Subject: scissor-lift robot for carrying totes

We build storage systems for parts and parcel warehouses. Our customers want a small mobile robot that drives under a tote waiting on a low rack, lifts it off, takes it to a picker and raises it to the picker's hands. We expect to sell 1,500 a year.

The tote is 600 x 400 mm and weighs up to 40 kg full. Its underside waits 340 mm above the floor, and the picker wants it at any height up to 630 mm, with a full lift in 10 s or less. On the tote's long centre line are two pockets, 420 mm apart, each 32 mm square and 12 mm deep. A tote may lie 8 mm out of place.

The body may be 720 mm long and 500 mm wide at most, and the robot may weigh 85 kg. With a tote aboard it must turn on the spot in an 800 mm aisle. We need 2.5 m/s on indoor concrete, with dips and humps of 4 mm. People walk in these aisles, so ISO 3691-4 applies.

The robot finds its way by our 40 mm square floor codes. Our docks have a plug centred 100 mm above the floor, made for a 40 mm square socket, with two power and two pilot contacts. They charge 50.4 V packs at up to 20 A. Ten minutes on the dock should give an hour's work. A technician must be able to change the battery wherever the lift has stopped.

We have our own machining, welding, painting and assembly halls. Regular suppliers do forging, pressing, extrusion, all common kinds of casting and moulding, gear cutting, sheet metal, rubber, springs and electronics.

The designer's answer:

**What a full tote asks of the robot**

I aim at 75 kg, so 115 kg move with a full tote. The lift raises 40 kg, about 4 kg of plate and half of some 8 kg of scissor: 48 kg, or 471 N. Turning, the tote itself sweeps 2 x √(300² + 200²) = 721 mm, so the body only has to stay inside that.

**Decisions**

1. **Two scissor stages.** One stage would have to rise from about 184 to 485 mm above its base pivot. At 60 degrees that takes 560 mm arms, whose feet run 249 mm. With bosses, the folded frame is about 560 mm long. Even a 720 mm body then keeps only 160 mm for the scanner, the charging socket and both end walls. Two stages of 410 mm arms fold to about 430 mm, which leaves 210 mm in a 640 mm body. Their feet run only 101 mm, and they work between 10.5 and 42.6 degrees. The plate's top goes from 295 to 700 mm.

2. **A crank, not a screw.** A screw pulling the feet would start at 2 x 471 / tan 10.5° = 5.1 kN, and its thread would lie open to dust in the well. I use a 56 mm crank and a 203 mm link, with sealed bearings and lined bushes.
   - At the bottom, where the scissor's leverage is worst, the link passes only 36 mm from the crank's axis and not 56, so the same torque pushes harder.
   - There the plate rises 0.245 m per radian, so the crank needs 471 x 0.245 = 115 Nm. Near the top it needs about 42 Nm.
   - The 119:1 cycloidal reducer is rated at 122 Nm, and the drive peaks at 244.
   - At the bottom the link carries 115 / 0.036 = 3.2 kN. On the crank pin's bush that is 3,200 / (16 x 17) = 12 MPa.
   - A 2 Nm brake on the motor shaft holds 2 x 119 = 238 Nm at the crank, before losses.

3. **One link, stiff lower frames.** A link on each side would load the scissor evenly, but the crank's shaft would have to pass through the motor to the left. One link on the right leaves that room free. In return, the lower frames get arms up to 18 mm thick and deep cross members, to bring the left side along.

4. **Frames as one-piece castings.** Each pair of arms is a ladder of A356. Separate steel arms with welded cross bars would need straightening before their bores line up. The arms run in three planes 21.2 mm apart, and the 1.2 mm gaps hold the bushes' 1 mm flanges. Where an arm changes plane it curves over 12 mm on both sides of each corner, which keeps the stress there down.

5. **Closed slots for the feet.** The link pushes the scissor up as well as back, so the driven feet press against the top of their slots. An open track would let them lift. The steel cheeks therefore have closed slots, 22.2 mm wide for 22 mm rollers.

6. **Ends to the travel.** At 295 mm the lift lands on two rubber buffers. At 1.5 degrees past each end of its range, the crank meets a 14 mm steel pin, so overrun torque stays out of the frames.

7. **Sprung drive wheels between four casters.** Six rigid wheels would leave the driven pair hanging in a dip. Each drive unit slides 5 mm up and 8 mm down on two 12 mm rods, under two springs of 109 N.
   - With both wheels in a dip and the front casters on a hump, a drop of 5 mm would be about 1 mm short. 4 + 4 = 8 mm also covers humps under all four casters. The chassis floor lies 2 mm lower under the gearboxes, which would otherwise clear the raw casting by only 1 mm.
   - With the units' own weight the two wheels press on the floor with 515 N, whatever the payload.
   - Braking at 1.7 m/s² takes 115 x 1.7 = 196 N, a friction of 0.38. With both wheels in 4 mm dips the springs (3.8 N/mm) give 61 N less, and it is 0.43. At the full drop they give 122 N less, and it is 196 / (515 - 122) = 0.50.
   - Each wheel needs 196 / 2 x 0.065 = 6.4 Nm; the motor and its 7:1 gearbox give 8.4.
   - At 3,000 rpm, 130 mm wheels run 2.9 m/s.

8. **An iron chassis.** The empty robot keeps 736 - 515 = 221 N on its casters. An aluminium casting would save about 13 kg and leave 93 N, or 32 N with both wheels on 4 mm humps. Iron puts the mass low, where it is useful. One casting also gives the caster wells, battery rails and pads.

9. **A round-ended body.** The chassis ends are arcs of 320 mm about the turning axis. Only small parts stand outside that circle, such as the front safety edge, the buttons and some screw heads. The stop button reaches furthest and sweeps under 680 mm.

10. **Catching the tote.** Two locators taper from 30 to 10 mm square. In a 32 mm pocket they catch an error of 16 - 5 = 11 mm. A rubber mat gives grip and covers the plate's screws.

11. **Seeing, stopping, charging.** A scanner with 5 m of range looks forward through a slot. From 2.5 m/s a stop takes 0.2 x 2.5 + 2.5² / (2 x 1.7) = 2.3 m. A camera sees 100 x 80 mm of floor through the chassis. A funnel with a 70 x 58 mm mouth leads the dock's plug into a 40 mm throat.

12. **No wires on the scissor.** Both lift switches sit on the base. Cables run low, in clips on posts; only the wheel motors' leads flex, by 5 mm up and 8 mm down.

**How the pieces are made, at 1,500 robots a year**

- Chassis: sand cast iron with 1.5 to 2 degrees of draft. All pads and rails face up, so one milling set-up cuts them.
- Scissor frames: gravity die cast with 2 degrees of draft, then milled at the bosses and reamed.
- Cheeks, crank, link and actuator bracket: laser cut from thicker steel plate and faced on both sides, because the running gaps can't rest on a rolled thickness.
- Drive carriers, clevises, top tracks, locators: milled.
- Rods, pins, caps, hubs, motor housing and shaft: turned, with running seats ground where they need it.
- Plate, tray, caster plates, bridges: laser cut and drilled in jigs. Inner covers and sheet-metal brackets are laser cut and bent.
- Shell, end panels, lenses, funnel: injection moulded. One mould serves both halves of the pale shell.
- Tyres are vulcanised onto their hubs; the mat is die cut.
- Bought: motors, reducers, brake, encoder, bearings, bushes, rollers, casters, buffers, battery, drivers, safety controller, scanner, camera, computer and switches.

**Order of assembly**

1. Bolt the actuator bracket and guide rods to the chassis; fit the camera, fuse, contactor and safety controller.
2. Lower both drive units over their rods.
3. Fit the tray, electronics and scanner, then the lift motor, crank, link and springs.
4. Build the scissor aside with its cheeks and caster plates. Set it on two dowels at its driven side and bolt it down.
5. Push the drive rod through link and frame; fit the bridges over the springs.
6. Add clevises, tracks, plate, mat and locators.
7. Slide the battery in from the rear, then fit the socket, panels and shell.

To change the battery, take off the rear panel, three plugs, the socket's bracket and two screws. The pack passes 2 mm over the chassis rim and under the folded lift.

**Check against the brief**

- Under a tote at 340 mm: met, 306 mm over the locators.
- Tote at up to 630 mm: met, 700 mm.
- 40 kg: to be tested. At the bottom of the travel the rated torque leaves 6%, which friction may use up; for that moment the driver is to allow about 170 Nm. Frame stress is estimated at up to 48 MPa against a yield of 95, to be tested. Fatigue of the cast arms is still to be worked out, for a number of lifts that I must ask of the customer.
- Lift in 10 s: met, planned at 8 s (16 degrees a second of the drive's 45).
- Pockets and 8 mm error: met by size, 11 mm, if the robot itself stops within the other 3 mm; that and sliding home under its own weight to be tested.
- Body: met, 645 x 444 mm over safety edge and screw heads.
- Mass: met as planned, 75 of 85 kg; the first robot must be weighed.
- 800 mm aisle: met, 721 mm with a tote.
- 2.5 m/s: met, 2.9 m/s.
- 4 mm dips and humps: met, 8 mm down and 5 mm up. With the casters in dips and the drive wheels on a hump, the units reach their upper stops; the wheels then carry the robot, which rocks a little but keeps its grip. At the full drop a stop asks a friction of 0.50, to be tested on dusty concrete.
- Floor codes and dock: met by size; reading at speed to be tested.
- An hour from ten minutes: missed by a minute on paper, and to be tested. Standing on the dock, the robot itself takes about 1 of the 20 A. That leaves 19 / 6 = 3.17 Ah, and an estimated mean draw of 3.2 A uses it in 59 minutes. The wheel brakes are held open at half voltage, which saves 2 x 7 x 3/4 = 10.5 W or about 0.2 A; without that it would be 56 minutes. The draw must fall to 3.0 A, and I have yet to work out how the electronics or gentler starts can save the other 0.2.
- Battery change at any lift height: met, the pack passes 4 mm under the lowest cross member.
- ISO 3691-4: not met while the scissor is bare and the rear and sides blind; the rest to be tested, with the safety controller's settings.

Trade-offs I accept, but for the four that can hurt someone:

- The one-sided link lets the plate sag by an estimated 8 mm on the right and 10 to 11 on the left.
- On a blocked plate, the lift's peak torque would bend the frames. So its driver must limit the torque by height to 1.5 times what a full tote needs: about 170 Nm at the bottom and 63 near the top. This setting is still to be written. It would keep the frames to about 1.5 x 48 = 72 MPa; a plate blocked at one corner is to be tested.
- There is no sensor at the rear, so reverse is held to 0.05 m/s; from 0.15 m/s a stop would take 0.037 m, too much for any bumper that fits. Someone behind could still be run into: the rear needs a contact bumper that gives by more than the 0.2 x 0.05 + 0.05² / (2 x 1.7) = 0.011 m of a stop. It has to fit in the 721 / 2 - 320 = 40 mm between the body and the tote's turning circle, and still let the robot dock, for which I must learn from the customer how far the plug stands out.
- Through its slot the scanner sees only about 118 degrees, so the sides are blind too, and a turn on the spot sweeps the tote's corners past them. They need sensors or contact edges, and a turning speed to suit.
- The brake release does nothing with a flat battery, so a dead robot can't be rolled off someone. It needs a hand release or a socket for an outside 24 V supply.
- The scissor has no bellows, so its arms can shear fingers. It must get one, which has to fold into 78 mm (84 between the shell and the lowered plate, less 6 of overrun) and clear the rack on both sides of the plate.
- Some board plugs are alike, so the board and each lead must carry the socket's printed name, which the model doesn't show yet.
- The chassis's lowest pads are hard to feed in casting. Ribs tie them to the grid for this; trial castings must be cut open there.

The model below still lacks the bellows, the rear bumper, the side protection, a brake release for a flat battery and the last 0.2 A of savings. I won't release it without all five.

design.py (build123d, millimetres) builds the pieces and their assembly, and ends with product, the parts list, where each made piece names the folder of its shop programs. Its other words: bodies: what moves as one, the first standing still; joins: how the copies of a body hold; joints: a tree, each at 0 in the pose drawn; stops: copies that meet at the end of a range; loops: pins that close a linkage; couples: gears, screws, belts and cables; rolls: how it runs on the floor; springs: their two ends; cables: drawn only; order: each copy with the way it comes from, and how far; show: about six seconds of the product at work; along: threaded on before the wire is fixed; carries: the load of its use; yearly: how many are made in a year; spec: the ratings, loads, sizes and flows of such a product; drives: what moves each axis; tools: tool points with their payload; unit: two parts of one bought reducer or screw. Part 1 of 4:

FILE: design.py
"""Tote robot: two sprung drive wheels, four casters, and a two-stage scissor lift worked by a crank.

x is the robot's right, y forward, z up; the origin lies on the floor between the drive wheels.
"""

import functools
import math
from collections import namedtuple

from build123d import *


# ---------------------------------------------------------------- body
HALF_W, HALF_L, CORNER_R = 220, 320, 60  # the ends are arcs about the spin axis
CORNER_X = HALF_W - CORNER_R
CORNER_Y = math.sqrt((HALF_L - CORNER_R) ** 2 - CORNER_X ** 2)
BELLY_Z, FLOOR_Z, BAND_Z, WAIST_Z, TOP_Z = 17, 25, 41, 186, 204
WALL, LEAN, DRAFT = 3, 1, 1.5  # wall of the covers, their lean, draft of the castings
LEDGE_Z, SET_BACK = (70, 80), 5  # above this ledge the ends stand back
SHOULDER_Z, SHOULDER_W, SHOULDER_R = 193, 17, 9
SKIRT_Z, SKIRT_Y, SKIRT_R, SEAM = 72, (165, 234), 14, 0.5
ARCH_R = 72
WELL_X, WELL_Y, WELL_CORNER_Y, WELL_R, LIP_Z, LIP_FLARE = 160, 252, 210, 22, 190, 5
RELIEF, RELIEF_Y = 8, (65, 82)  # the rim steps back beside the lower centre pivots
COVER_SCREW = (188, 163)
COVER_TABS = (-150, -50, 50, 150)  # they reach down behind the end panel
PANEL_SCREW_X, PANEL_SCREW_Y, PANEL_SCREW_Z = 133, 95, 50
SOCKET_W, SOCKET_H, SOCKET_Z, SOCKET_Y = 72, 60, 100, -307
LIGHT_X, LIGHT_H, LIGHT_Z, LASER_SLOT = (78, 205), 11, 138, (136, 20)
Button = namedtuple("Button", "x z d")
STOP, RESET = Button(160, 98, 22), Button(-176, 104, 12)  # in the front panel
POWER, RELEASE = Button(117, 102, 16), Button(139, 105, 12)  # in the rear panel, which is turned half round
FLAP_W, FLAP_ENDS, FLAP_PROUD = 20, (10, -46), (5, 9)  # the release button's cover: its top and bottom from the button, and how far each stands out

# ---------------------------------------------------------------- scissor
ARM, PIVOT_Y, PIVOT_Z = 410, -212, 122
LOWEST, HIGHEST, HEIGHT = 295, 700, 606
PIN_DROP, PLATE_T, MAT_T = 16, 6, 1
BOSS_W, ARM_T, HEAVY_T, GAP = 20, 15, 18, 1.2  # a gap holds a bush's flange
LANE = [100 + k * (BOSS_W + GAP) for k in range(3)]  # middle planes of the arms
STEP_BLEND = 12  # an arm that steps to the next plane curves over this length on both sides of each corner
INSIDE, OUTSIDE = [x - BOSS_W / 2 for x in LANE], [x + BOSS_W / 2 for x in LANE]
ROD_D, DRIVE_ROD_D, BUSH_WALL, BUSH_L, FLANGE_T = 14, 16, 1, 17, 1
PLAY, GRIP = 0.05, 0.04  # off a running shaft, on a pressed one
DRIVE_AT = 140  # the drive rod, along the lower inner frame
CENTRE_D, CENTRE_SEAT, CENTRE_HEAD, CENTRE_PAD_D, CENTRE_PAD_T = 16, 20, 26, 27, 2  # the lower centre pins, and the pads under their heads
CAP_T, CAP_PITCH, CAP_D, SMALL_CAP_D = 3, 7, 30, 22
ROLLER_D, ROLLER_W, ROLLER_BORE, SLOT_W, OVERRUN = 22, 11, 8, 22.2, (1.5, 3.5)
PLATE_W, PLATE_L, PLATE_CORNER_Y, PLATE_R = 280, 600, 236, 20
LOCATOR_Y, LOCATOR_BASE, LOCATOR_TOP, LOCATOR_PLINTH, LOCATOR_SLOPE = 210, 30, 10, 6, 30
CLEVIS_W, CLEVIS_Y, CLEVIS_H, CLEVIS_SLOT_Y, CLEVIS_SLOT_R = 56, (-22, 20), 30, -17, 4.5
CLEVIS_SCREWS = [(x, y) for x in (-19.5, 19.5) for y in (-14, 14)]
TRACK_Y, TRACK_T, TRACK_LOW, TRACK_SCREWS = (50, 226), 12, 15, (63, 215)
TRACK_HEEL = (30, 12)  # length and height of the slope that lets the upper outer frame's front member fold up to the track
CHEEK_T, CHEEK_Y, CHEEK_TOP, CHEEK_ARCH = 12, 236, (140, 150), (38, 103)
CHEEK_X = OUTSIDE[2] + GAP

# rows: along, lane, depth, and thickness if the arm is heavy there; bosses: along, lane, diameter, bore; bars: along, lane, width, thickness;
# headed: bosses that take a headed pin from the inside; bows: members that arch over the link: along, lane, width, rise, thickness
Frame = namedtuple("Frame", "rows bosses bars headed bows", defaults=((), ()))
BUSH_SEAT = ROD_D + 2 * BUSH_WALL
# The link pushes on the right side alone, so the two lower frames are stiff enough in torsion to bring the left side along.
LOWER_OUTER = Frame([(0, 2, 27), (170, 2, 34), (205, 2, 35, HEAVY_T), (322, 2, 30, HEAVY_T), (362, 1, 28, HEAVY_T), (ARM, 1, 23, HEAVY_T)],
                    [(0, 2, 30, BUSH_SEAT), (ARM / 2, 2, 40, CENTRE_D + 2 * BUSH_WALL), (ARM, 1, 26, ROD_D)], [(70, 2, 44, 22)])
LOWER_INNER = Frame([(*row, HEAVY_T) for row in ((0, 0, 23), (76, 0, 31), (108, 1, 38), (DRIVE_AT, 1, 42), (205, 1, 42), (345, 1, 28), (385, 2, 25), (ARM, 2, 23))],
                    [(0, 0, 26, BUSH_SEAT), (DRIVE_AT, 1, 44, DRIVE_ROD_D), (ARM / 2, 1, 44, CENTRE_SEAT), (ARM, 2, 26, ROD_D)], [(46, 0, 38, 20)], [ARM / 2], [(232, 1, 24, 16, 20)])
UPPER_OUTER = Frame([(0, 1, 20), (205, 1, 25), (ARM, 1, 20)],
                    [(0, 1, 26, ROD_D), (ARM / 2, 1, 36, ROD_D), (ARM, 1, 26, ROD_D)], [(106, 1, 32, 14), (277, 1, 30, 10)])
UPPER_INNER = Frame([(0, 0, 21), (205, 0, 25), (ARM, 0, 21)],
                    [(0, 0, 26, BUSH_SEAT), (ARM / 2, 0, 36, BUSH_SEAT), (ARM, 0, 26, BUSH_SEAT)], [(76, 0, 36, 14), (282, 0, 34, 12)])

# ---------------------------------------------------------------- lift drive
CRANK_Y, CRANK_Z, THROW, LINK_L = 88, 148, 56, 203
LIFT_RATIO, DRUM_D, NOSE_D, DRUM_PCD, SPIGOT_D = 119, 110, 86, 98, 80
# Cheeks, bracket, crank and link are faced on both sides, to 0.05: no running clearance rests on a rolled thickness.
SHIELD_X, HOUSING_X, CASE_X, BRACKET_X, NOSE_X, CRANK_X = -44, -36, 8, (46, 64), 66, (72, 88)
BRACKET_Y, BRACKET_SCREWS, BRACKET_DOWELS = (40, 150), (52, 80, 110, 138), (66, 124)
STATOR_D, STATOR_BORE, STATOR_L, ROTOR_BORE, ROTOR_L = 85, 52, 26, 32, 20
BRAKE_D, BRAKE_L, BRAKE_PCD, ENCODER_L, ENCODER_PCD, LEAD_AT, LEAD_HOLE = 64, 24, 54, 16, 46, -38, 7
CRANK_HUB_D, CRANK_NOSE_D, CRANK_PCD, CRANK_PILOT, CRANK_PIN_SEAT = 68, 38, 50, 20, 18
CRANK_DOWEL_D, CRANK_DOWEL_L, CRANK_DOWEL_OUT = 6, 16, 7  # ISO 2338 h8: pressed into the crank, it slips into the H7 hole of the reducer's flange
STOP_PIN_D, STOP_PIN_L, STOP_PIN_R, STOP_PAST, BRACKET_NOSE = 14, 40, 62, 1.5, (65, -34)  # the crank meets this pin 1.5 degrees past each end of its range
HEEL_D, HEEL_R = 8, 56  # the tip of the crank's heel, which meets the pin at the top
BARREL_D, BARREL_L, BARREL_R, BARREL_GAP, BARREL_NUT = 8, 45, 72, 1.5, 4  # the switch that sees the crank's nose arrive
LINK_T, LINK_W, LINK_EYES, SLEEVE_D, SLEEVE_SEAT, SLEEVE_X = 15, 26, (38, 34), 28, 24, 36
LINK_X, SLEEVE_FLOAT = CRANK_X[1] + GAP, 2  # the crank pin alone guides the link sideways; its sleeve floats on the drive rod

# ---------------------------------------------------------------- running gear
WHEEL_D, RIM_D, WHEEL_X, WHEEL_RATIO = 130, 104, (186, 218), 7
AXLE_Z = WHEEL_D / 2
HUB_FACE_X, HUB_PILOT, HUB_PCD, HUB_DISH, HUB_RECESS = 204, 40, 28, (90, 14), (48, 4)
SERVO_SQUARE, SERVO_PCD, SERVO_PILOT, SERVO_SHAFT = 60, 70, 50, 14  # the 60 mm servo flange
MOTOR_X, GEARBOX_X = 26, 140
CARRIER_X, CARRIER_Z, CARRIER_BOSS_D = (168, 182), (35, 96), 32
GUIDE_X, GUIDE_Y, GUIDE_D, GUIDE_SUNK, TRAVEL = 186, 90, 12, 4, (-8, 5)  # down: a dip under the wheels and humps under the casters
DIP_X, DIP_SIZE, DIP_DEPTH = 156, (68, 66), 2  # the chassis floor lies lower under the wheels' gearboxes
LINEAR_D, LINEAR_L, BOND_GAP = 21, 57, 0.03  # LM12LUU, in a seat F7
SPRING_D, SPRING_WIRE, SPRING_COILS, SPRING_FREE, SPRING_SUNK = 26, 2.5, 8, 98, 2.5  # 109 N each as fitted: with its own weight, each wheel bears 257 N on the floor
SPRING_Z = CARRIER_Z[1] - SPRING_SUNK
BRIDGE_Z, BRIDGE_T, BRIDGE_X, BRIDGE_Y, STOP_SCREW_X, POST_D, POST_WALL = 163, 8, (167, 200), 171, 175, 16, 3
CASTER_X, CASTER_Y, CASTER_D, CASTER_TRAIL, CASTER_HOLES = 146, 190, 50, 17, 19
WELL_BORE, WELL_WALL, WELL_Z, WELL_BOLT, DECK_T, DECK_HALF, CHEEK_SCREWS = 92, 7, 66, 42, 8, 54, (-38, 38)
DECK_Z, DECK_DOWEL_D, DECK_EYE_D, DECK_SLOT, BASE_WASHER = WELL_Z + DECK_T, 10, 10.1, (12, 10.3), (16, 8.4, 1.6)
BUFFER_D, BUFFER_H, BUFFER_STUD, BUFFER_X = 30, 20, 18, (LANE[0] + LANE[1]) / 2  # the folded lift's rear middle pivot rests on two of these

# ---------------------------------------------------------------- electrics
PAD_Z, RIB_Z, TRAY_Z, BRACKET_Z, TRAY_T, RIB_T, RIM_T, LUG_Z = 27, 31, 33, 36, 6, 8, 9, 59
# The pack (14 x 3 cells of size 21700, lying) slides out to the rear on two rails, over the chassis's rim and under the folded lift.
BATTERY_HALF_W, BATTERY_Y, BATTERY_Z, BATTERY_TOP, BATTERY_EAR, EAR_T = 86, (-245, -62), 43, 116, (70, 9), 5.5
RAIL_W, RAIL_END, FORK_W, FORK_MOUTH = 9, -76, 24, 20
KEEPER_D, KEEPER_L, KEEPER_HEAD, KEEPER_THREAD = 8, 16, (13, 5.5), 11  # ISO 7379; the pack's two forks slide under their heads
FLOOR_VIEW, LENS_Z, CAMERA_WINDOW = (100, 80), 60, (78, 62)  # the floor codes are 40 square; at the belly the view is 72 x 57
CAMERA_SCREW_Y, CAMERA_POST, CAMERA_H = 39, 30, 24
CAMERA_Z = TRAY_Z + CAMERA_POST
CONTACTOR_AT, CONTACTOR_PITCH, CONTACTOR_H, FUSE_AT, FUSE_PITCH, FUSE_H = (-130, -102), 46, 48, (-128, -58), 42, 18
STUD_D, STUD_H, STUD_OFF, BOOT_H, NECK_Z, NECK_L = 8, 10, 9, 20, 7, 15  # the terminals of both, and their rubber boots
BAY_Y, DRIVER_PITCH, TRAY_TOP = 89, 76, TRAY_Z + TRAY_T
DRIVERS = {"left": (-76, BAY_Y, TRAY_TOP), "lift": (-128, BAY_Y, TRAY_TOP), "right": (126, -88, TRAY_Z)}  # all stand clear of the lift's drum
Case = namedtuple("Case", "at w length height pitch")  # a unit in a plain case, with a screw at each end
CONVERTER, PRECHARGE, RESISTOR = Case((-27, BAY_Y, TRAY_TOP), 46, 60, 26, 72), Case((9, BAY_Y + 8, TRAY_TOP), 20, 44, 24, 56), Case((31, BAY_Y, TRAY_TOP), 16, 60, 16, 72)
GUARD = Case((114, BAY_Y, TRAY_Z), 76, 64, 28, 76)  # the safety controller
BUS, WAY_PITCH, CLAMP_DEPTH = Case((-33, 146, TRAY_TOP), 22, 82, 20, 94), 10, 4  # the distribution block; it lies across the tray
TRAY_OUTLINE = [(-153, 45), (40, 45), (40, 158), (88, 158), (88, 294), (-88, 294), (-88, 133), (-153, 133)]
TRAY_SCREWS = [(-128, BAY_Y), (-27, BAY_Y), (-66, 148), (26, 148), (-20, 283), (20, 283)]
BOARD_SIZE, BOARD_T, BOARD_Y, BOARD_HOLES, BOARD_POSTS, BOARD_NOTCH = (172, 92), 2, 204, (80, 40), (50, 80), (88, 28, 2)  # the notch takes the scanner: width, depth, radius
COMPUTER_SIZE, COMPUTER_Y, COMPUTER_HOLES, ANTENNA_AT = (108, 76, 28), 198, (61, 24), (78, 268)
LASER_W, LASER_H, LASER_BASE_H, SCAN_H, LASER_Y, LASER_HOLES = 80, 95, 45, 67, 265, (28, 18)  # a safety scanner of the smallest class; it scans at the slot's middle
LASER_Z = LIGHT_Z - SCAN_H
HOOD_X, HOOD_Y, HOOD_W, HOOD_POST = -15, -49, 160, 120  # y: where the well cover's level top begins
HOOD_Z, HOOD_SCREWS = TRAY_Z + HOOD_POST, [(HOOD_X + s * 37, HOOD_Y + 10) for s in (1, -1)]
FUNNEL_DEPTH, THROAT, THROAT_DEPTH, FUNNEL_WALL, FUNNEL_FLOOR, FUNNEL_L = 18, 40, 36, 2.5, 3, 24  # the plug is 5 deep in the throat before it meets the pins
FUNNEL_BOSSES = [(x, y) for x in (-31, 31) for y in (-14, 14)]
CHARGE_PINS = [(0, 12), (0, -12), (12, 0), (-12, 0)]  # plus, minus, two pilots
SWITCH_Z, SWITCH_L, SWITCH_HOLES, SWITCH_SEES = 103.5, (-4, 36), (8, 28), 3  # along the switch, from its sensing spot
HARNESS_X, HARNESS_Y, HARNESS_POST = -82, 36, 70  # two posts carry the harness over the left wheel's motor
HARNESS_POSTS = [(HARNESS_X, s * HARNESS_Y) for s in (1, -1)]
# Single clips on short posts: the post's foot, and the way that the loop points
CLIP_POST, CLIPS = 45, {"battery": ((-108, -126, TRAY_Z), 0), "right": ((50, -39, TRAY_Z), -90), "middle": ((10, 52, TRAY_TOP), 180)}
LOOP_D, LOOP_OFF, LOOP_FOOT = 12, 12, 2  # a P-clip's bore, its distance from the screw, its doubled foot
BOARD_Z = TRAY_TOP + BOARD_POSTS[0]

Pose = namedtuple("Pose", "angle span rise rod crank pin link")


def pose(height):
    """The scissor's angle, span and rise for a height of the plate, and where its drive rod, crank and link then stand."""
    rise = (height - MAT_T - PLATE_T - PIN_DROP - PIVOT_Z) / 2
    angle = math.asin(rise / ARM)
    rod = (PIVOT_Y + DRIVE_AT * math.cos(angle), PIVOT_Z + (ARM - DRIVE_AT) * math.sin(angle))
    reach = math.dist(rod, (CRANK_Y, CRANK_Z))
    crank = math.atan2(rod[1] - CRANK_Z, rod[0] - CRANK_Y) + math.acos((reach ** 2 + THROW ** 2 - LINK_L ** 2) / (2 * reach * THROW))
    pin = (CRANK_Y + THROW * math.cos(crank), CRANK_Z + THROW * math.sin(crank))
    return Pose(math.degrees(angle), ARM * math.cos(angle), rise, rod, math.degrees(crank), pin, math.degrees(math.atan2(pin[1] - rod[1], pin[0] - rod[0])))


NOW, LOW, HIGH = pose(HEIGHT), pose(LOWEST), pose(HIGHEST)
# The crank's heel stops the lift 2 above its range, before the rollers reach the slots' rear ends; their front ends leave room for the frames' give under load.
# At the bottom of its range it lands on the buffers, and 6 lower the crank meets its stop pin.
SLOT_Y = (PIVOT_Y + HIGH.span - OVERRUN[0], PIVOT_Y + LOW.span + OVERRUN[1])
SWITCH_Y = PIVOT_Y + HIGH.span - SWITCH_SEES  # it sees the left foot from the top of the range on
BUFFER_Z = PIVOT_Z + LOW.rise - LOWER_INNER.bosses[0][2] / 2 - BUFFER_H

# ---------------------------------------------------------------- features that many pieces share
PITCH = {3: 0.5, 4: 0.7, 5: 0.8, 6: 1, 8: 1.25}
CLEAR = {3: 3.4, 4: 4.5, 5: 5.5, 6: 6.6, 8: 9}
SUNK_HEAD = 2.24  # ISO 10642: the head's diameter over the thread's
UP, DOWN = (0, 0, 1), (0, 0, -1)
BOTTOM = (Align.CENTER, Align.CENTER, Align.MIN)
Drilled = namedtuple("Drilled", "at along d depth tap thread sink ream counter", defaults=(0, 0, 0, False, None))


def tan(degrees):
    return math.tan(math.radians(degrees))


def circle(count, diameter, start=0):
    return [(diameter / 2 * math.cos(a), diameter / 2 * math.sin(a)) for a in (math.radians(start + 360 * k / count) for k in range(count))]


def corners(x, y):
    return [(i * x, j * y) for i in (1, -1) for j in (1, -1)]


def ends(at, pitch):
    """The two screws of a unit that lies along y."""
    return [(at[0], at[1] + s * pitch / 2) for s in (1, -1)]


def clearance(at, along, size, depth, sunk=False, counter=None):
    """A hole that a screw passes, plain, countersunk or counterbored (diameter, depth)."""
    return Drilled(at, along, CLEAR[size], depth, sink=round(SUNK_HEAD * size, 2) if sunk else 0, counter=counter)


def tapped(at, along, size, thread):
    """A tapped hole: the drill goes two pitches deeper than the thread."""
    return Drilled(at, along, round(size - PITCH[size], 2), thread + 2 * PITCH[size], size, thread)


def tapped_through(at, along, size, thickness):
    return tapped(at, along, size, thickness + 2 * PITCH[size])


def reamed(at, along, d, depth):
    """An H7 seat with a lead-in."""
    return Drilled(at, along, d, depth, sink=d + 1, ream=True)


def drill(holes):
    """Cuts these holes in the part that is being built."""
    tools = []
    for h in holes:
        place = Plane(h.at, z_dir=h.along)
        tools.append(Solid.make_cylinder(h.d / 2, h.depth + 0.5, place.offset(-0.5)))
        if h.tap:
            tools.append(Solid.make_cylinder(h.tap / 2, h.thread + 0.5, place.offset(-0.5)))
        if h.sink:
            tools.append(Solid.make_cone(h.sink / 2, h.d / 4, h.sink / 2 - h.d / 4, place))
        if h.counter:
            tools.append(Solid.make_cylinder(h.counter[0] / 2, h.counter[1] + 0.5, place.offset(-0.5)))
    add(tools, mode=Mode.SUBTRACT)


def threads(holes):
    """The tapped ones among these holes, as the product lists them."""
    return [{"male": False, "d": h.tap, "pitch": PITCH[h.tap], "from": list(h.at), "to": list(Vector(h.at) + Vector(h.along) * h.thread)} for h in holes if h.tap]


def disc(d, z0, z1, at=((0, 0),), mode=Mode.ADD):
    with Locations(*[(x, y, z0) for x, y in at]):
        Cylinder(d / 2, z1 - z0, align=BOTTOM, mode=mode)


def bore(d, z0, z1, at=((0, 0),)):
    disc(d, z0, z1, at, Mode.SUBTRACT)


def block(x0, x1, y0, y1, z0, z1, r=0, mode=Mode.ADD):
    """A box, with its upright corners rounded by r."""
    extrude(Pos(Z=z0) * rounded_polygon([(x0, y0, r), (x1, y0, r), (x1, y1, r), (x0, y1, r)]), z1 - z0, UP, mode=mode)


def rounded_polygon(points):
    """A face through corners (u, v) or (u, v, radius)."""
    with BuildSketch() as shape:
        with BuildLine():
            Polyline([p[:2] for p in points], close=True)
        make_face()
        for p in points:
            if len(p) > 2 and p[2]:
                fillet(shape.vertices().sort_by_distance((p[0], p[1], 0))[0], p[2])
    face = shape.sketch.face()
    return face if face.normal_at().Z > 0 else -face


def stepped(steps, lead=0.5):
    """The outline (radius, z) of a shaft or bore from z = 0, through steps (diameter, length), with a chamfer on each outer corner."""
    points, z = [], 0
    for k, (d, length) in enumerate(steps):
        before = min(lead, (d - steps[k - 1][0]) / 2) if k else lead
        after = min(lead, (d - steps[k + 1][0]) / 2) if k + 1 < len(steps) else lead
        points += [(d / 2 - before, z), (d / 2, z + before)] if before > 0 else [(d / 2, z)]
        z += length
        points += [(d / 2, z - after), (d / 2 - after, z)] if after > 0 else [(d / 2, z)]
    return [p for k, p in enumerate(points) if k == 0 or math.dist(p, points[k - 1]) > 1e-9]


def bored(steps, lead=0.5):
    """The same for a bore."""
    return [(-r, z) for r, z in stepped([(-d, length) for d, length in steps], lead)]


def turn(outside, inside=None):
    """Revolves the room between an outline and a bore's outline, or the axis."""
    inside = inside or [(0, outside[0][1]), (0, outside[-1][1])]
    revolve(Plane.XZ * rounded_polygon([*outside, *inside[::-1]]), Axis.Z)


def across(face, x0, x1):
    """A prism along x over a face drawn in y and z."""
    return Solid.extrude(Plane.YZ.offset(x0) * face, (x1 - x0, 0, 0))


def ahead(face, y0, y1):
    """A prism along y over a face drawn in x and z."""
    return Solid.extrude(Plane.XZ.offset(-y0) * face, (0, y1 - y0, 0))


def facing(at, way, x_dir=None):
    """A place whose z axis points that way."""
    return Plane(at, x_dir=x_dir, z_dir=way).location


# ================================================================ the skin
def end_arc(corner_x, corner_y, apex):
    """Centre (y) and radius of the arc through the two corner centres and the apex between them."""
    sag = apex - corner_y
    radius = (corner_x ** 2 + sag ** 2) / (2 * sag)
    return apex - radius, radius


def outline(half_w, apex, corner_y, r, z=0):
    """A plan with straight sides, bowed ends and round corners."""
    corner_x = half_w - r
    centre, radius = end_arc(corner_x, corner_y, apex - r)
    swing = math.atan2(corner_y - centre, corner_x)
    mid, join = [(corner_x + r * math.cos(a), corner_y + r * math.sin(a)) for a in (swing / 2, swing)]
    edges = []
    for s in (1, -1):
        p = lambda x, y: Vector(s * x, s * y, z)
        edges += [Edge.make_line(p(half_w, -corner_y), p(half_w, corner_y)), Edge.make_three_point_arc(p(half_w, corner_y), p(*mid), p(*join)),
                  Edge.make_three_point_arc(p(*join), p(0, apex), p(-join[0], join[1])), Edge.make_three_point_arc(p(-join[0], join[1]), p(-mid[0], mid[1]), p(-half_w, corner_y))]
    return Wire(edges)


def inset_at(z):
    """How far the covers' outside lies within the chassis's lower edge."""
    return (BAND_Z - BELLY_Z) * tan(DRAFT) + (z - BAND_Z) * tan(LEAN)


def body_plan(z, inset, back=0):
    return outline(HALF_W - inset, HALF_L - inset - back, CORNER_Y, CORNER_R - inset, z)


@functools.cache
def skin(depth=0):
    """The body's outer shape, or the shape that lies this deep under it."""
    drop = depth * tan(28)  # keeps the wall even over the shoulder
    rows = [(BAND_Z - 10, 0, 0), (LEDGE_Z[0] - depth / 4, 0, 0), (LEDGE_Z[1] - depth / 4, 0, SET_BACK), (SHOULDER_Z - drop, 0, SET_BACK), (TOP_Z - depth, SHOULDER_W - depth * tan(44), SET_BACK)]
    with BuildPart() as part:
        loft([Face(body_plan(z, inset_at(z) + depth + more, back)) for z, more, back in rows], ruled=True)
        fillet([e for e in part.edges() if e.bounding_box().min.Z > WAIST_Z and e.bounding_box().size.Z < 0.01], SHOULDER_R - depth)
    return part.part


def on_end(x, z):
    """A place on the outside of the front panel, its z axis pointing out; and the panel's radius there."""
    centre, radius = end_arc(CORNER_X, CORNER_Y, HALF_L - CORNER_R - (SET_BACK if z >= LEDGE_Z[1] else 0))
    radius += CORNER_R - inset_at(z)
    y = math.sqrt(radius ** 2 - x ** 2)
    return Plane((x, centre + y, z), z_dir=(x / radius, y / radius, tan(LEAN))), radius


PANEL_SEATS = [*(on_end(s * PANEL_SCREW_X, PANEL_SCREW_Z)[0] for s in (1, -1)),
               *(Plane((s * (HALF_W - inset_at(PANEL_SCREW_Z)), PANEL_SCREW_Y, PANEL_SCREW_Z), z_dir=(s, 0, tan(LEAN))) for s in (1, -1))]


def arch():
    """The wheel's opening, from the side."""
    with BuildSketch() as shape:
        with Locations((0, AXLE_Z)):
            Circle(ARCH_R)
        Polygon((-ARCH_R - 2, 0), (ARCH_R + 2, 0), (ARCH_R, AXLE_Z), (-ARCH_R, AXLE_Z), align=None)
    return shape.sketch.face()


def skirt_line(gap=0):
    """All that lies above the top cover's lower edge, from the side."""
    return rounded_polygon([(-40, SKIRT_Z - gap), (SKIRT_Y[0] + gap, SKIRT_Z - gap, SKIRT_R), (SKIRT_Y[1] + gap, WAIST_Z, SKIRT_R / 2), (380, WAIST_Z), (380, 260), (-40, 260)])


@functools.cache
def cover_zone():
    """The room that one top cover may take: above its lower edge and the arch, and ahead of the seam, which opens toward the wheel."""
    with BuildSketch() as shape:
        add(skirt_line())
        add(arch(), mode=Mode.SUBTRACT)
        add(rounded_polygon([(-50, 0), (4, 0), (4, AXLE_Z + ARCH_R - 5), (3.5, 160), (SEAM + 0.6, 166), (SEAM, TOP_Z), (SEAM - 0.9, 270), (-50, 270)]), mode=Mode.SUBTRACT)
    return across(shape.sketch.face(), -280, 280)


def relief_plan(grow, z):
    """The well's wider middle; its slanted ends run on into the well."""
    quarter = [(WELL_X + RELIEF + grow, RELIEF_Y[0] + grow / 4), (WELL_X - RELIEF + grow, 2 * RELIEF_Y[1] - RELIEF_Y[0] + grow / 4)]
    half = [*quarter, *((-x, y) for x, y in quarter[::-1])]
    return Wire.make_polygon([(s * x, s * y, z) for s in (1, -1) for x, y in half])


def well(grow=0):
    """The opening for the lift, flared toward the top."""
    rows = [(LIP_Z, grow), (TOP_Z + 1, grow + LIP_FLARE)]
    opening = Solid.make_loft([outline(WELL_X + g, WELL_Y + g, WELL_CORNER_Y, WELL_R + g, z) for z, g in rows], ruled=True)
    return opening + Solid.make_loft([relief_plan(g, z) for z, g in rows], ruled=True)


def cover_tab(x):
    """A rib under the shoulder, whose foot reaches down behind the end panel."""
    y = on_end(x + math.copysign(1, x), WAIST_Z)[0].origin.Y - WALL / math.cos(math.asin(abs(x) / HALF_L))
    shape = rounded_polygon([(y - 16, TOP_Z), (y - 7, WAIST_Z - 7), (y - 2, WAIST_Z - 7), (y - 0.4, WAIST_Z + 0.2), (y + 5, WAIST_Z + 0.6), (y + 5, TOP_Z)])
    wedge = rounded_polygon([(x - 0.7, WAIST_Z - 8), (x + 0.7, WAIST_Z - 8), (x + 1.1, TOP_Z), (x - 1.1, TOP_Z)])
    return across(shape, x - 2, x + 2) & ahead(wedge, 0, HALF_L)


@functools.cache
def cover_room():
    """What the top cover leaves free inside."""
    with BuildPart() as part:
        add(skin(WALL))
        add([well(WALL), *(cover_tab(x) for x in COVER_TABS)], mode=Mode.SUBTRACT)
    return part.part


def cover_openings():
    return [well(), *(Solid.make_cone(CLEAR[4] / 2, CLEAR[4] / 2 + 0.1, WALL + 1, Plane((s * COVER_SCREW[0], COVER_SCREW[1], TOP_Z - WALL))) for s in (1, -1))]


def make_top_cover():
    """One half of the pale shell: the rim round the well, and a skirt on each side."""
    with BuildPart() as part:
        add(skin())
        add(cover_zone(), mode=Mode.INTERSECT)
        add(cover_room(), mode=Mode.SUBTRACT)
        add(cover_openings(), mode=Mode.SUBTRACT)
    return part.part


@functools.cache
def panel_zone():
    """The room that an end panel may take: between the chassis, the arch and the top cover."""
    with BuildSketch() as shape:
        add(rounded_polygon([(0, BAND_Z), (370, BAND_Z), (370, WAIST_Z), (0, WAIST_Z)]))
        add([skirt_line(SEAM), arch()], mode=Mode.SUBTRACT)
    return across(shape.sketch.face(), -280, 280)


def window(x0, x1, z, height, r):
    return ahead(rounded_polygon([(x, z + h * height / 2, r) for x, h in ((x0, -1), (x1, -1), (x1, 1), (x0, 1))]), CORNER_Y, HALF_L + 60)


def light_window(side, grow=0):
    return window(*sorted((side * (LIGHT_X[0] - grow), side * (LIGHT_X[1] + grow))), LIGHT_Z, LIGHT_H + 2 * grow, 4 + grow)


def front_windows():
    return [window(-LASER_SLOT[0] / 2, LASER_SLOT[0] / 2, LIGHT_Z, LASER_SLOT[1], 6), light_window(1), light_window(-1)]


def rear_windows():
    return [window(-SOCKET_W / 2, SOCKET_W / 2, SOCKET_Z + 1, SOCKET_H + 2, 3)]


def panel_holes(buttons):
    seats = [(seat, CLEAR[5]) for seat in PANEL_SEATS] + [(on_end(b.x, b.z)[0], b.d + 0.2) for b in buttons]
    return [Drilled(tuple(seat.origin), tuple(-seat.z_dir), d, WALL + 2) for seat, d in seats]


def end_panel(windows, buttons):
    """A black panel that wraps from one wheel arch to the other."""
    with BuildPart() as part:
        add(skin())
        add(panel_zone(), mode=Mode.INTERSECT)
        add(skin(WALL), mode=Mode.SUBTRACT)
        add(windows, mode=Mode.SUBTRACT)
        drill(panel_holes(buttons))
    return part.part


def make_front_panel():
    return end_panel(front_windows(), (STOP, RESET))


def make_rear_panel():
    return end_panel(rear_windows(), (POWER, RELEASE))


def flap_seat():
    """At the release button: x runs level along the panel, y up it, and z out of it."""
    seat = on_end(RELEASE.x, RELEASE.z)[0]
    return Plane(seat.origin, x_dir=Vector(UP).cross(seat.z_dir), z_dir=seat.z_dir).location


def flap_back():
    """What the flap lies on: the panel and the button."""
    return flap_seat().inverse() * skin() + Solid.make_cone(RELEASE.d / 2 + 2, RELEASE.d / 2 + 1.7, 4.2, Plane((0, 0, -1)))


def make_button_flap():
    """Soft rubber over the brake release: a knock doesn't work the button, a thumb does."""
    (top, bottom), (thin, thick) = FLAP_ENDS, FLAP_PROUD
    with BuildPart() as part:
        add(drafted(0, (top + bottom) / 2, FLAP_W, top - bottom, 3, -1, thick + 1))
        add(across(rounded_polygon([(top + 1, -2), (top + 1, thin), (bottom - 1, thick), (bottom - 1, -2)]), -FLAP_W, FLAP_W), mode=Mode.INTERSECT)
        fillet(part.faces().sort_by(Axis.Z)[-1].edges(), 1.5)
        add(flap_back(), mode=Mode.SUBTRACT)
    return part.part


def light_band(depth):
    """The skin at the lights' height, this deep under the outside."""
    return Solid.make_loft([body_plan(z, inset_at(z) + depth, SET_BACK) for z in (LIGHT_Z - 20, LIGHT_Z + 20)], ruled=True)


def lens(side):
    """A light strip's lens: flush in its slot, with a flange that is bonded behind the panel."""
    with BuildPart() as part:
        add(light_band(WALL) & light_window(side, 3))
        rims = [light_window(side, grow).faces().sort_by(Axis.Y)[end].outer_wire() for grow, end in ((0.25, 0), (-1.4, -1))]  # half a degree of draft
        add(light_band(0) & Solid.make_loft(rims, ruled=True))
        add(light_band(WALL + 1.2), mode=Mode.SUBTRACT)
    return part.part


def make_right_lens():
    return lens(1)


def make_left_lens():
    return lens(-1)


def light_strip(side):
    with BuildPart() as part:
        add(light_band(WALL + 1.2) & light_window(side, -1))
        add(light_band(WALL + 3.7), mode=Mode.SUBTRACT)
    return part.part


def chassis_edge(inset=0, z0=BELLY_Z, z1=BAND_Z):
    return Solid.make_loft([body_plan(z, inset + (z - BELLY_Z) * tan(DRAFT)) for z in (z0, z1)], ruled=True)


def make_safety_edge():
    """A pressure-sensitive rubber strip along the lower front edge; its ends run out flush with the sides."""
    with BuildPart() as part:
        add(chassis_edge(-5, BELLY_Z + 1, BELLY_Z + 12))
        fillet([e for e in part.edges() if e.bounding_box().size.Z < 0.01], 3)
        add(chassis_edge(), mode=Mode.SUBTRACT)
        block(-HALF_W, HALF_W, CORNER_Y + 12, HALF_L + 10, BELLY_Z, BAND_Z, mode=Mode.INTERSECT)
    return part.part


# ================================================================ chassis, its inside
WELLS = corners(CASTER_X, CASTER_Y)
WELL_BOLTS = [(x + u, y + v) for x, y in WELLS for u, v in corners(WELL_BOLT, WELL_BOLT)]
# The lift is built up aside and placed by its right, driven side alone: one dowel in a round hole, one in a slot along y.
# The left side follows the frames within the play of its bolt holes.
INNER_CORNERS = corners(CASTER_X - WELL_BOLT, CASTER_Y - WELL_BOLT)  # under the scissor, where no driver comes
DECK_DOWELS, DECK_SCREWS = INNER_CORNERS[:2], [p for p in WELL_BOLTS if p not in INNER_CORNERS]
GUIDES = corners(GUIDE_X, GUIDE_Y)
BRACKET_MID = sum(BRACKET_X) / 2
BATTERY_SCREWS, RAIL_ENDS, KEEPERS = ([(s * BATTERY_EAR[0], y) for s in (1, -1)] for y in (BATTERY_Y[0] - BATTERY_EAR[1], RAIL_END, BATTERY_Y[1] + BATTERY_EAR[1]))
CAMERA_SCREWS = [(0, s * CAMERA_SCREW_Y) for s in (1, -1)]
POWER_SCREWS = [*ends(CONTACTOR_AT, CONTACTOR_PITCH), *((FUSE_AT[0] + s * FUSE_PITCH / 2, FUSE_AT[1]) for s in (1, -1))]
RAISED_SCREWS = [*ends(DRIVERS["right"], DRIVER_PITCH), *ends(GUARD.at, GUARD.pitch)]
CLIP_FEET = [at[:2] for at, _ in CLIPS.values() if at[2] == TRAY_Z]
SOCKET_SCREWS = [(s * 25, SOCKET_Y + 47) for s in (1, -1)]
LOW_PADS = [*((p, 4) for p in POWER_SCREWS), *((p, 5) for p in SOCKET_SCREWS)]  # place, screw
HIGH_PADS = [*((p, 4) for p in TRAY_SCREWS + HARNESS_POSTS + RAISED_SCREWS + CAMERA_SCREWS + CLIP_FEET), *((p, 5) for p in HOOD_SCREWS)]  # what stands on these clears the ribs
PAD_D, GUIDE_PAD_D, WELL_BOSS_D = 16, 28, 20
RIB_X, RIB_Y, REAR_RIB_Y, RIB_CROWNS = (95, 162), 41, -232, (1.5, 2)  # the grid's main lines; the top edges' radius on ribs that run along, and across
PLINTHS = [(36, RIB_Y, 36, 226, 118), (90, 94, RIB_X[1], 94, 106)]  # the floor is as thick as its ribs where the lift's drive stands on it
RIBS = [*((-RIB_X[1], y, RIB_X[1], y) for y in (-RIB_Y, RIB_Y)), *((-RIB_X[0], y, RIB_X[0], y) for y in (148, 226)),
        *((s * x, k * RIB_Y, s * x, k * end) for x, end in zip(RIB_X, (292, 144)) for s, k in corners(1, 1))]
# The pads and rails that stand off this grid are tied to it, so that the risers feed them through ribs and not through the thin floor.
FEED_RIBS = [*((x0, y, x1, y) for x0, x1, (_, y) in ((-RIB_X[1], -RIB_X[0], TRAY_SCREWS[0]), (-RIB_X[0], RIB_X[0], TRAY_SCREWS[-1]))),
             *((x, y, math.copysign(RIB_X[0], x), y) for x, y in (RAISED_SCREWS[1], *POWER_SCREWS[:2])), *((x, y, x, -RIB_Y) for x, y in RAIL_ENDS),
             (-RIB_X[0], REAR_RIB_Y, RIB_X[0], REAR_RIB_Y), *((x, y, x, REAR_RIB_Y) for x, y in SOCKET_SCREWS), *((x, y, x, math.copysign(CASTER_Y - WELL_BOLT, y)) for x, y in GUIDES)]
CHASSIS_TOP_HOLES = [*(reamed((*p, WELL_Z), DOWN, DECK_DOWEL_D, 13) for p in DECK_DOWELS), *(tapped((*p, WELL_Z), DOWN, 8, 18) for p in DECK_SCREWS),
                     *(tapped((*p, TRAY_Z), DOWN, size, size + 5) for p, size in HIGH_PADS), *(tapped((*p, BATTERY_Z), DOWN, 6, 13) for p in BATTERY_SCREWS),
                     *(reamed((BRACKET_MID, y, BRACKET_Z), DOWN, 6, 12) for y in BRACKET_DOWELS)]
DRAIN_HOLES = [clearance((x, y, FLOOR_Z), DOWN, 6, FLOOR_Z - BELLY_Z + 1) for x, y in corners(40, 250)[::2] + corners(40, 190)[1::2] + corners(130, 0)[::2]]  # the floor is also clamped through them for milling
PADS = [([p for p, _ in LOW_PADS], PAD_D, PAD_Z), (GUIDES, GUIDE_PAD_D, PAD_Z), ([p for p, _ in HIGH_PADS] + KEEPERS, PAD_D, TRAY_Z), (WELL_BOLTS, WELL_BOSS_D, WELL_Z)]  # places, diameter, height
SPOT_FACE, LOW_SPOT_FACE = 1, 8  # wider than its pad; at the lowest pads it cuts the ribs back from what stands there
LUG_SEATS = [end * seat.offset(-WALL).location for end in (Rot(Z=0), Rot(Z=180)) for seat in PANEL_SEATS]
EDGE_LEAD, EDGE_HOLE = (30, BELLY_Z + 10), 4  # x and z of the hole for the safety edge's lead
CHASSIS_JIG_HOLES = [*(tapped_through((*p, PAD_Z), DOWN, size, PAD_Z - BELLY_Z) for p, size in LOW_PADS), *(tapped_through((*p, TRAY_Z), DOWN, 6, TRAY_Z - BELLY_Z) for p in KEEPERS),
                     *(clearance((BRACKET_MID, y, BELLY_Z), UP, 8, BRACKET_Z - BELLY_Z + 1, sunk=True) for y in BRACKET_SCREWS),
                     *(clearance((x, y, BELLY_Z), UP, 6, PAD_Z - BELLY_Z, sunk=True) for x, y in GUIDES),
                     *(tapped_through(tuple(seat.position), tuple(-seat.z_axis.direction), 5, 12) for seat in LUG_SEATS),
                     Drilled((EDGE_LEAD[0], math.sqrt(HALF_L ** 2 - EDGE_LEAD[0] ** 2), EDGE_LEAD[1]), (0, -1, 0), EDGE_HOLE, RIM_T + 3)]


def pedestal(x, y, d, top, stock=0):
    """A drafted boss on the chassis floor, with a fillet at its foot."""
    r, foot = d / 2 + (top - FLOOR_Z) * tan(DRAFT), min(3, top - FLOOR_Z - 0.5)
    shape = rounded_polygon([(0, FLOOR_Z - 1), (r + 4, FLOOR_Z - 1), (r + 4, FLOOR_Z), (r, FLOOR_Z, foot), (d / 2 - stock * tan(DRAFT), top + stock), (0, top + stock)])
    return Pos(x, y) * Solid.revolve(Plane.XZ * shape, 360, Axis.Z)


def rib(x0, y0, x1, y1, width=RIB_T, top=RIB_Z):
    """A drafted rib with filleted roots; its ends run into other walls."""
    half = width / 2 + (top - FLOOR_Z) * tan(2)
    side = [(half + 4, FLOOR_Z - 1), (half + 4, FLOOR_Z), (half, FLOOR_Z, 3), (width / 2, top, RIB_CROWNS[y0 == y1])]
    shape = rounded_polygon([*side, *((-p[0], *p[1:]) for p in side[::-1])])
    run = Vector(x1 - x0, y1 - y0)
    return Solid.extrude(Plane((x0, y0, 0), x_dir=Vector(UP).cross(run), z_dir=run) * shape, run)


def drafted(x, y, w, length, r, z0, z1, turned=0, taper=DRAFT):
    """A block with round corners that narrows toward its top, or widens if the taper is negative."""
    less = 2 * (z1 - z0) * tan(taper)
    faces = [Pos(x, y, z) * Rot(Z=turned) * rounded_polygon([(i * (w - d) / 2, j * (length - d) / 2, r - d / 2) for i, j in ((1, 1), (-1, 1), (-1, -1), (1, -1))]) for z, d in ((z0, 0), (z1, less))]
    return Solid.make_loft([f.outer_wire() for f in faces], ruled=True)


def rail(rear, front, stock):
    """A rib between two bosses, with one flat top for the battery to slide on."""
    with BuildPart() as part:
        add(rib(*rear, *front, RAIL_W, BATTERY_Z + 6))
        split(bisect_by=Plane.XY.offset(BATTERY_Z + stock), keep=Keep.BOTTOM)
        add([pedestal(*end, PAD_D, BATTERY_Z, stock) for end in (rear, front)])
    return part.part


def chassis_casting(stock=0):
    """The ribbed floor with its rim, four caster wells, the rails and the pads, which stand higher by the machining stock."""
    with BuildPart() as part:
        add(chassis_edge())
        tub = Solid.make_loft([body_plan(FLOOR_Z, RIM_T + 1), body_plan(BAND_Z + 5, RIM_T)], ruled=True)
        add(tub.fillet(4, tub.faces().sort_by(Axis.Z)[0].edges()), mode=Mode.SUBTRACT)
        add([rib(*line) for line in RIBS + FEED_RIBS + PLINTHS])
        add([rib(x, y, x, math.copysign(HALF_L - 20, y), top=RIB_Z - 1) for x, y in corners(RIB_X[0], 285)])
        add([pedestal(x, y, WELL_BORE + 2 * WELL_WALL, WELL_Z - 3) for x, y in WELLS])
        add([rib(x, y, x + math.copysign(10, x), y + math.copysign(10, y), 14, BAND_Z - 2) for x, y in corners(CASTER_X + WELL_BOLT, CASTER_Y + WELL_BOLT)])
        for places, d, top in PADS:
            add([pedestal(x, y, d, top, stock) for x, y in places])
        add([rail(rear, front, stock) for rear, front in zip(BATTERY_SCREWS, RAIL_ENDS)])
        add(drafted(BRACKET_MID, sum(BRACKET_Y) / 2, 25, BRACKET_Y[1] - BRACKET_Y[0] + 6, 6, FLOOR_Z - 1, BRACKET_Z + stock))
        for seat in LUG_SEATS:  # lugs for the panels' screws, flush with the panels' inside
            way = seat.z_axis.direction
            middle = seat.position - way * 3
            add(drafted(middle.X, middle.Y, 18, 20, 4, FLOOR_Z - 1, LUG_Z, math.degrees(math.atan2(way.Y, way.X))) & Solid.make_loft([body_plan(z, inset_at(z) + WALL) for z in (BELLY_Z + 1, LUG_Z + 1)], ruled=True))
        add([Solid.make_cone(WELL_BORE / 2, WELL_BORE / 2 + WELL_Z * tan(DRAFT), WELL_Z, Plane((x, y, BELLY_Z))) for x, y in WELLS], mode=Mode.SUBTRACT)
        add(drafted(0, 0, *CAMERA_WINDOW, 4, BELLY_Z, BAND_Z, taper=-DRAFT), mode=Mode.SUBTRACT)
        add([drafted(s * DIP_X, 0, *DIP_SIZE, 6, FLOOR_Z - DIP_DEPTH, FLOOR_Z + 1, taper=-DRAFT) for s in (1, -1)], mode=Mode.SUBTRACT)
        add([drafted(s * (CARRIER_X[1] + 41), 0, 80, 2 * ARCH_R, 6, BELLY_Z, BAND_Z + 1, taper=-2) for s in (1, -1)], mode=Mode.SUBTRACT)
    return part.part


def make_chassis():
    with BuildPart() as part:
        add(chassis_casting())
        bore(PAD_D + LOW_SPOT_FACE, PAD_Z, BAND_Z, [p for p, _ in LOW_PADS])
        bore(GUIDE_PAD_D + LOW_SPOT_FACE, PAD_Z, BAND_Z, GUIDES)
        bore(GUIDE_D, PAD_Z - GUIDE_SUNK, PAD_Z, GUIDES)
        drill(DRAIN_HOLES + CHASSIS_TOP_HOLES + CHASSIS_JIG_HOLES)
    return part.part


# ================================================================ scissor frames: x across, y along the arms
def arm_section(along, x, depth, thick=ARM_T):
    """An arm's section: drafted from its middle plane, with round corners."""
    half, lean = thick / 2, depth / 2 * tan(2)
    shape = rounded_polygon([(x + half, 0), (x + half - lean, depth / 2, 3), (x - half + lean, depth / 2, 3), (x - half, 0), (x - half + lean, -depth / 2, 3), (x + half - lean, -depth / 2, 3)])
    return Plane.XZ.offset(-along) * shape

def arm_runs(rows, side):
    """An arm's sections (along, x, depth, thickness), run by run: two for a straight run, three for the curve at each end of a step."""
    stations = [(along, side * LANE[lane], depth, *(thick or [ARM_T])) for along, lane, depth, *thick in rows]
    between = lambda a, b, share: tuple(u + (v - u) * share for u, v in zip(a, b))
    runs, start = [], stations[0]
    for before, corner, after in zip(stations, stations[1:], stations[2:]):
        if before[1] == after[1]:
            runs.append([start, corner])
        else:
            entry, leaving = (between(corner, other, STEP_BLEND / abs(other[0] - corner[0])) for other in (before, after))
            runs += [[start, entry], [entry, between(corner, between(entry, leaving, 0.5), 0.5), leaving]]
        start = runs[-1][-1]
    return [*runs, [start, stations[-1]]]


def web_half(thickness):
    return max(thickness / 2 - 3.5, 3)


def bar_section(along, width, thickness):
    """A cross member's section: a web between two rounded flanges."""
    half, high, web = width / 2, thickness / 2, web_half(thickness)
    quarter = [(half - 0.4, high, 2), (half - 6.5, high, 1), (half - 9, web, 1)]
    upper = [*quarter, *((-u, v, r) for u, v, r in quarter[::-1])]
    return rounded_polygon([(along + u, v, r) for u, v, r in [(half, 0, 0), *upper, (-half, 0, 0), *((-u, -v, r) for u, v, r in upper)]])


def cross_member(along, lane, width, thickness):
    """It flares where it meets the arms."""
    root = LANE[lane] - ARM_T / 2 + 1
    rows = [(root - 8, 0), (root - 3.5, 0.35), (root, 1), (LANE[lane], 1)]  # x, share of the flare
    rows = [*((-x, share) for x, share in rows[::-1]), *rows]
    return Solid.make_loft([(Plane.YZ.offset(x) * bar_section(along, width + 8 * share, thickness + 3 * share)).outer_wire() for x, share in rows], ruled=True)


def bow_blank(along, lane, width, rise, thickness):
    """A bowed member before its opening is cut; it hangs toward -z, with sloping shoulders."""
    half, low, out = width / 2, -rise - thickness, OUTSIDE[lane] - 2
    side = [(along + half, 0), (along + half + low * tan(2), low, 3), (along - half - low * tan(2), low, 3), (along - half, 0)]
    shoulder = [(out, 0), (out - 1, -rise - 4, 6), (INSIDE[lane] - 3, low, 12)]
    return across(rounded_polygon(side), -out - 1, out + 1) & ahead(rounded_polygon([*shoulder, *((-p[0], *p[1:]) for p in shoulder[::-1])]), along - width, along + width)


def bow_opening(along, lane, width, rise, thickness):
    leg = [(INSIDE[lane], 0), (INSIDE[lane] - rise * tan(2), -rise, 4)]
    return ahead(rounded_polygon([*leg, *((-p[0], *p[1:]) for p in leg[::-1])]), along - width, along + width)


def boss(x, along, d, stock, raw_side=0):
    """A boss across an arm. A face that carries machining stock, or stays as cast, has draft."""
    faces = []
    for s in (1, -1):
        face = x + s * (BOSS_W / 2 + (0 if s == raw_side else stock))
        back = face - s * d * tan(2) if stock or s == raw_side else face
        faces += [(back, -s * d), (face, 0), (back, s * d)] if back != face else [(face, -s * d), (face, s * d)]
    return Solid.make_cylinder(d / 2, 2 * BOSS_W, Plane((x - BOSS_W, along, 0), x_dir=(0, 1, 0), z_dir=(1, 0, 0))) & ahead(rounded_polygon(faces), along - d, along + d)


def frame_casting(frame, stock=0):
    """Two arms with their bosses and cross members in one piece."""
    with BuildPart() as part:
        for side in (1, -1):
            for run in arm_runs(frame.rows, side):
                loft([arm_section(*station) for station in run], ruled=len(run) == 2)
            pads = [boss(side * (LANE[lane] - CENTRE_PAD_T), along, CENTRE_PAD_D, stock) for along, lane, _, _ in frame.bosses if along in frame.headed]
            add([*(boss(side * LANE[lane], along, d, stock, -side * (along in frame.headed)) for along, lane, d, _ in frame.bosses), *pads])
        add([*(cross_member(*bar) for bar in frame.bars), *(bow_blank(*bow) - bow_opening(*bow) for bow in frame.bows)])
    return part.part


def frame_holes(frame):
    """Each bore has its lead-in on the side that its pin comes from."""
    return [reamed((side * (INSIDE[lane] - CENTRE_PAD_T), along, 0), (side, 0, 0), d, BOSS_W + CENTRE_PAD_T + 2) if along in frame.headed else
            reamed((side * OUTSIDE[lane], along, 0), (-side, 0, 0), d, BOSS_W + 2) for along, lane, _, d in frame.bosses for side in (1, -1)]


def scissor_frame(frame):
    with BuildPart() as part:
        add(frame_casting(frame))
        drill(frame_holes(frame))
    return part.part


def make_lower_outer_frame():
    return scissor_frame(LOWER_OUTER)


def make_lower_inner_frame():
    return scissor_frame(LOWER_INNER)


def make_upper_outer_frame():
    return scissor_frame(UPPER_OUTER)


def make_upper_inner_frame():
    return scissor_frame(UPPER_INNER)


# ================================================================ plate
TRACK_X = INSIDE[1] - GAP - TRACK_T
PLATE_SCREWS = [*((s * LANE[0] + x, PIVOT_Y + y) for s in (1, -1) for x, y in CLEVIS_SCREWS), *((s * (TRACK_X + TRACK_T / 2), y) for s in (1, -1) for y in TRACK_SCREWS)]
PLATE_HOLES = [*(clearance((x, y, PLATE_T), DOWN, 5, PLATE_T + 1, sunk=True) for x, y in PLATE_SCREWS), *(tapped_through((0, s * LOCATOR_Y, PLATE_T), DOWN, 4, PLATE_T) for s in (1, -1))]


def plate_plan(inset=0):
    return Face(outline(PLATE_W / 2 - inset, PLATE_L / 2 - inset, PLATE_CORNER_Y, PLATE_R - inset))


def make_plate():
    with BuildPart() as part:
        extrude(plate_plan(), PLATE_T, UP)
        drill(PLATE_HOLES)
    return part.part


def mat_plan():
    with BuildSketch() as plan:
        add(plate_plan(1))
        with Locations((0, LOCATOR_Y), (0, -LOCATOR_Y)):
            RectangleRounded(LOCATOR_BASE + 1, LOCATOR_BASE + 1, 1, mode=Mode.SUBTRACT)
    return plan.sketch.face()


def make_mat():
    """The plate's grip face; it hides the screws."""
    with BuildPart() as part:
        extrude(mat_plan(), MAT_T, UP)
    return part.part


LOCATOR_H = LOCATOR_PLINTH + (LOCATOR_BASE - LOCATOR_TOP) / 2 * tan(LOCATOR_SLOPE)
LOCATOR_HOLES = [clearance((0, 0, LOCATOR_H), DOWN, 4, LOCATOR_H + 1, sunk=True)]


def make_tote_locator():
    """A pyramid that finds a pocket in the tote's floor."""
    with BuildPart() as part:
        Box(LOCATOR_BASE, LOCATOR_BASE, LOCATOR_PLINTH, align=BOTTOM)
        extrude(part.faces().sort_by(Axis.Z)[-1], LOCATOR_H - LOCATOR_PLINTH, taper=90 - LOCATOR_SLOPE)
        drill(LOCATOR_HOLES)
    return part.part


# ================================================================ wheel: z runs outward from the wheel's inner face
WHEEL_W = WHEEL_X[1] - WHEEL_X[0]
HUB_SEAT = HUB_FACE_X - WHEEL_X[0]
HUB_OUTSIDE = stepped([(RIM_D, WHEEL_W)])
HUB_INSIDE = bored([(HUB_DISH[0], HUB_DISH[1]), (HUB_PILOT, HUB_SEAT - HUB_DISH[1]), (12, WHEEL_W - HUB_SEAT - HUB_RECESS[1]), (HUB_RECESS[0], HUB_RECESS[1])])
HUB_HOLES = [clearance((x, y, WHEEL_W - HUB_RECESS[1]), DOWN, 4, WHEEL_W - HUB_SEAT - HUB_RECESS[1] + 1) for x, y in circle(8, HUB_PCD)]


def make_hub():
    with BuildPart() as part:
        turn(HUB_OUTSIDE, HUB_INSIDE)
        drill(HUB_HOLES)
    return part.part


def make_tyre():
    """Solid rubber, vulcanised onto the hub."""
    with BuildPart() as part:
        revolve(Plane.XZ * rounded_polygon([(RIM_D / 2, 0.5), (WHEEL_D / 2, 0.5, 4), (WHEEL_D / 2, WHEEL_W - 0.5, 4), (RIM_D / 2, WHEEL_W - 0.5)]), Axis.Z)
    return part.part


# ================================================================ rods, pins and caps: z runs along them
RUN_D, PRESS_D = ROD_D - PLAY, ROD_D + GRIP
ROD_L = 2 * OUTSIDE[1]
CAP_SCREWS = [(0, s * CAP_PITCH / 2) for s in (1, -1)]
CAP_HOLES = [clearance((x, y, CAP_T), DOWN, 3, CAP_T + 1, sunk=True) for x, y in CAP_SCREWS]
CLIP_D, CLIP_GROOVE = 6, 0.75  # DIN 6799 size 6
Turned = namedtuple("Turned", "outside inside holes", defaults=(None, ()))


def cap_taps(z, along):
    return [tapped((x, y, z), along, 3, 8) for x, y in CAP_SCREWS]


def capped_rod(d, length):
    return Turned(stepped([(d - PLAY, length)]), holes=cap_taps(0, UP) + cap_taps(length, DOWN))


SCISSOR_ROD, DRIVE_ROD, CLEVIS_PIN = capped_rod(ROD_D, ROD_L), capped_rod(DRIVE_ROD_D, ROD_L), capped_rod(ROD_D, CLEVIS_W)
FRONT_ROD = Turned(stepped([(RUN_D, ROD_L)]), holes=[tapped((0, 0, 0), UP, 6, 14), tapped((0, 0, ROD_L), DOWN, 6, 14)])
JOURNAL_L, CRANK_T = GAP + BOSS_W + 0.2, CRANK_X[1] - CRANK_X[0]  # a capped journal leaves its boss 0.2 of float
CENTRE_PIN_X, CENTRE_PIN_L = INSIDE[1] - CENTRE_PAD_T - CAP_T, CAP_T + CENTRE_PAD_T + BOSS_W + JOURNAL_L
CENTRE_PIN = Turned(stepped([(CENTRE_HEAD, CAP_T), (CENTRE_SEAT + GRIP, CENTRE_PAD_T + BOSS_W), (CENTRE_D - PLAY, JOURNAL_L)]), holes=cap_taps(CENTRE_PIN_L, DOWN))
CRANK_PIN_L = CRANK_T + GAP + LINK_T + 1.4
CRANK_PIN = Turned(stepped([(CRANK_PIN_SEAT + GRIP, CRANK_T), (DRIVE_ROD_D - PLAY, CRANK_PIN_L - CRANK_T)]), holes=cap_taps(CRANK_PIN_L, DOWN))
BASE_PIN_L = CAP_T + CHEEK_T + JOURNAL_L
BASE_PIN = Turned(stepped([(SMALL_CAP_D, CAP_T), (PRESS_D, CHEEK_T), (RUN_D, JOURNAL_L)]), holes=cap_taps(BASE_PIN_L, DOWN))
CLIP_AT = CAP_T + BOSS_W + GAP + ROLLER_W
ROLLER_AXLE_BLANK = stepped([(SMALL_CAP_D, CAP_T), (PRESS_D, BOSS_W), (12, GAP), (ROLLER_BORE - 0.01, ROLLER_W + 2.5)])
CAP, SMALL_CAP = (Turned(stepped([(d, CAP_T)]), holes=CAP_HOLES) for d in (CAP_D, SMALL_CAP_D))
SLEEVE_L = INSIDE[1] - GAP - SLEEVE_FLOAT - SLEEVE_X
LINK_SLEEVE = Turned(stepped([(SLEEVE_D, LINK_X - SLEEVE_X), (SLEEVE_SEAT + GRIP, SLEEVE_X + SLEEVE_L - LINK_X)]), bored([(DRIVE_ROD_D + 2 * BUSH_WALL, SLEEVE_L)]))
GUIDE_L = BRIDGE_Z - PAD_Z + GUIDE_SUNK
GUIDE_ROD = Turned(stepped([(GUIDE_D - 0.01, GUIDE_L)]), holes=[tapped((0, 0, 0), UP, 6, 14), tapped((0, 0, GUIDE_L), DOWN, 6, 14)])  # h6
KNURL_HOLE, KNURL_L = 8, FUNNEL_FLOOR + 0.2  # the knurl stands out behind the funnel's floor, so the nut clamps metal only
CHARGE_PIN_STEPS = [(6, 11), (10, 2), (KNURL_HOLE + 0.08, KNURL_L), (5, 10)]  # contact, collar, knurl, M5 stud
CHARGE_PIN, CHARGE_PIN_L = Turned(stepped(CHARGE_PIN_STEPS, 0.3)), sum(length for _, length in CHARGE_PIN_STEPS)


def turned_piece(spec):
    with BuildPart() as part:
        turn(spec.outside, spec.inside)
        if spec.holes:
            drill(spec.holes)
    return part.part
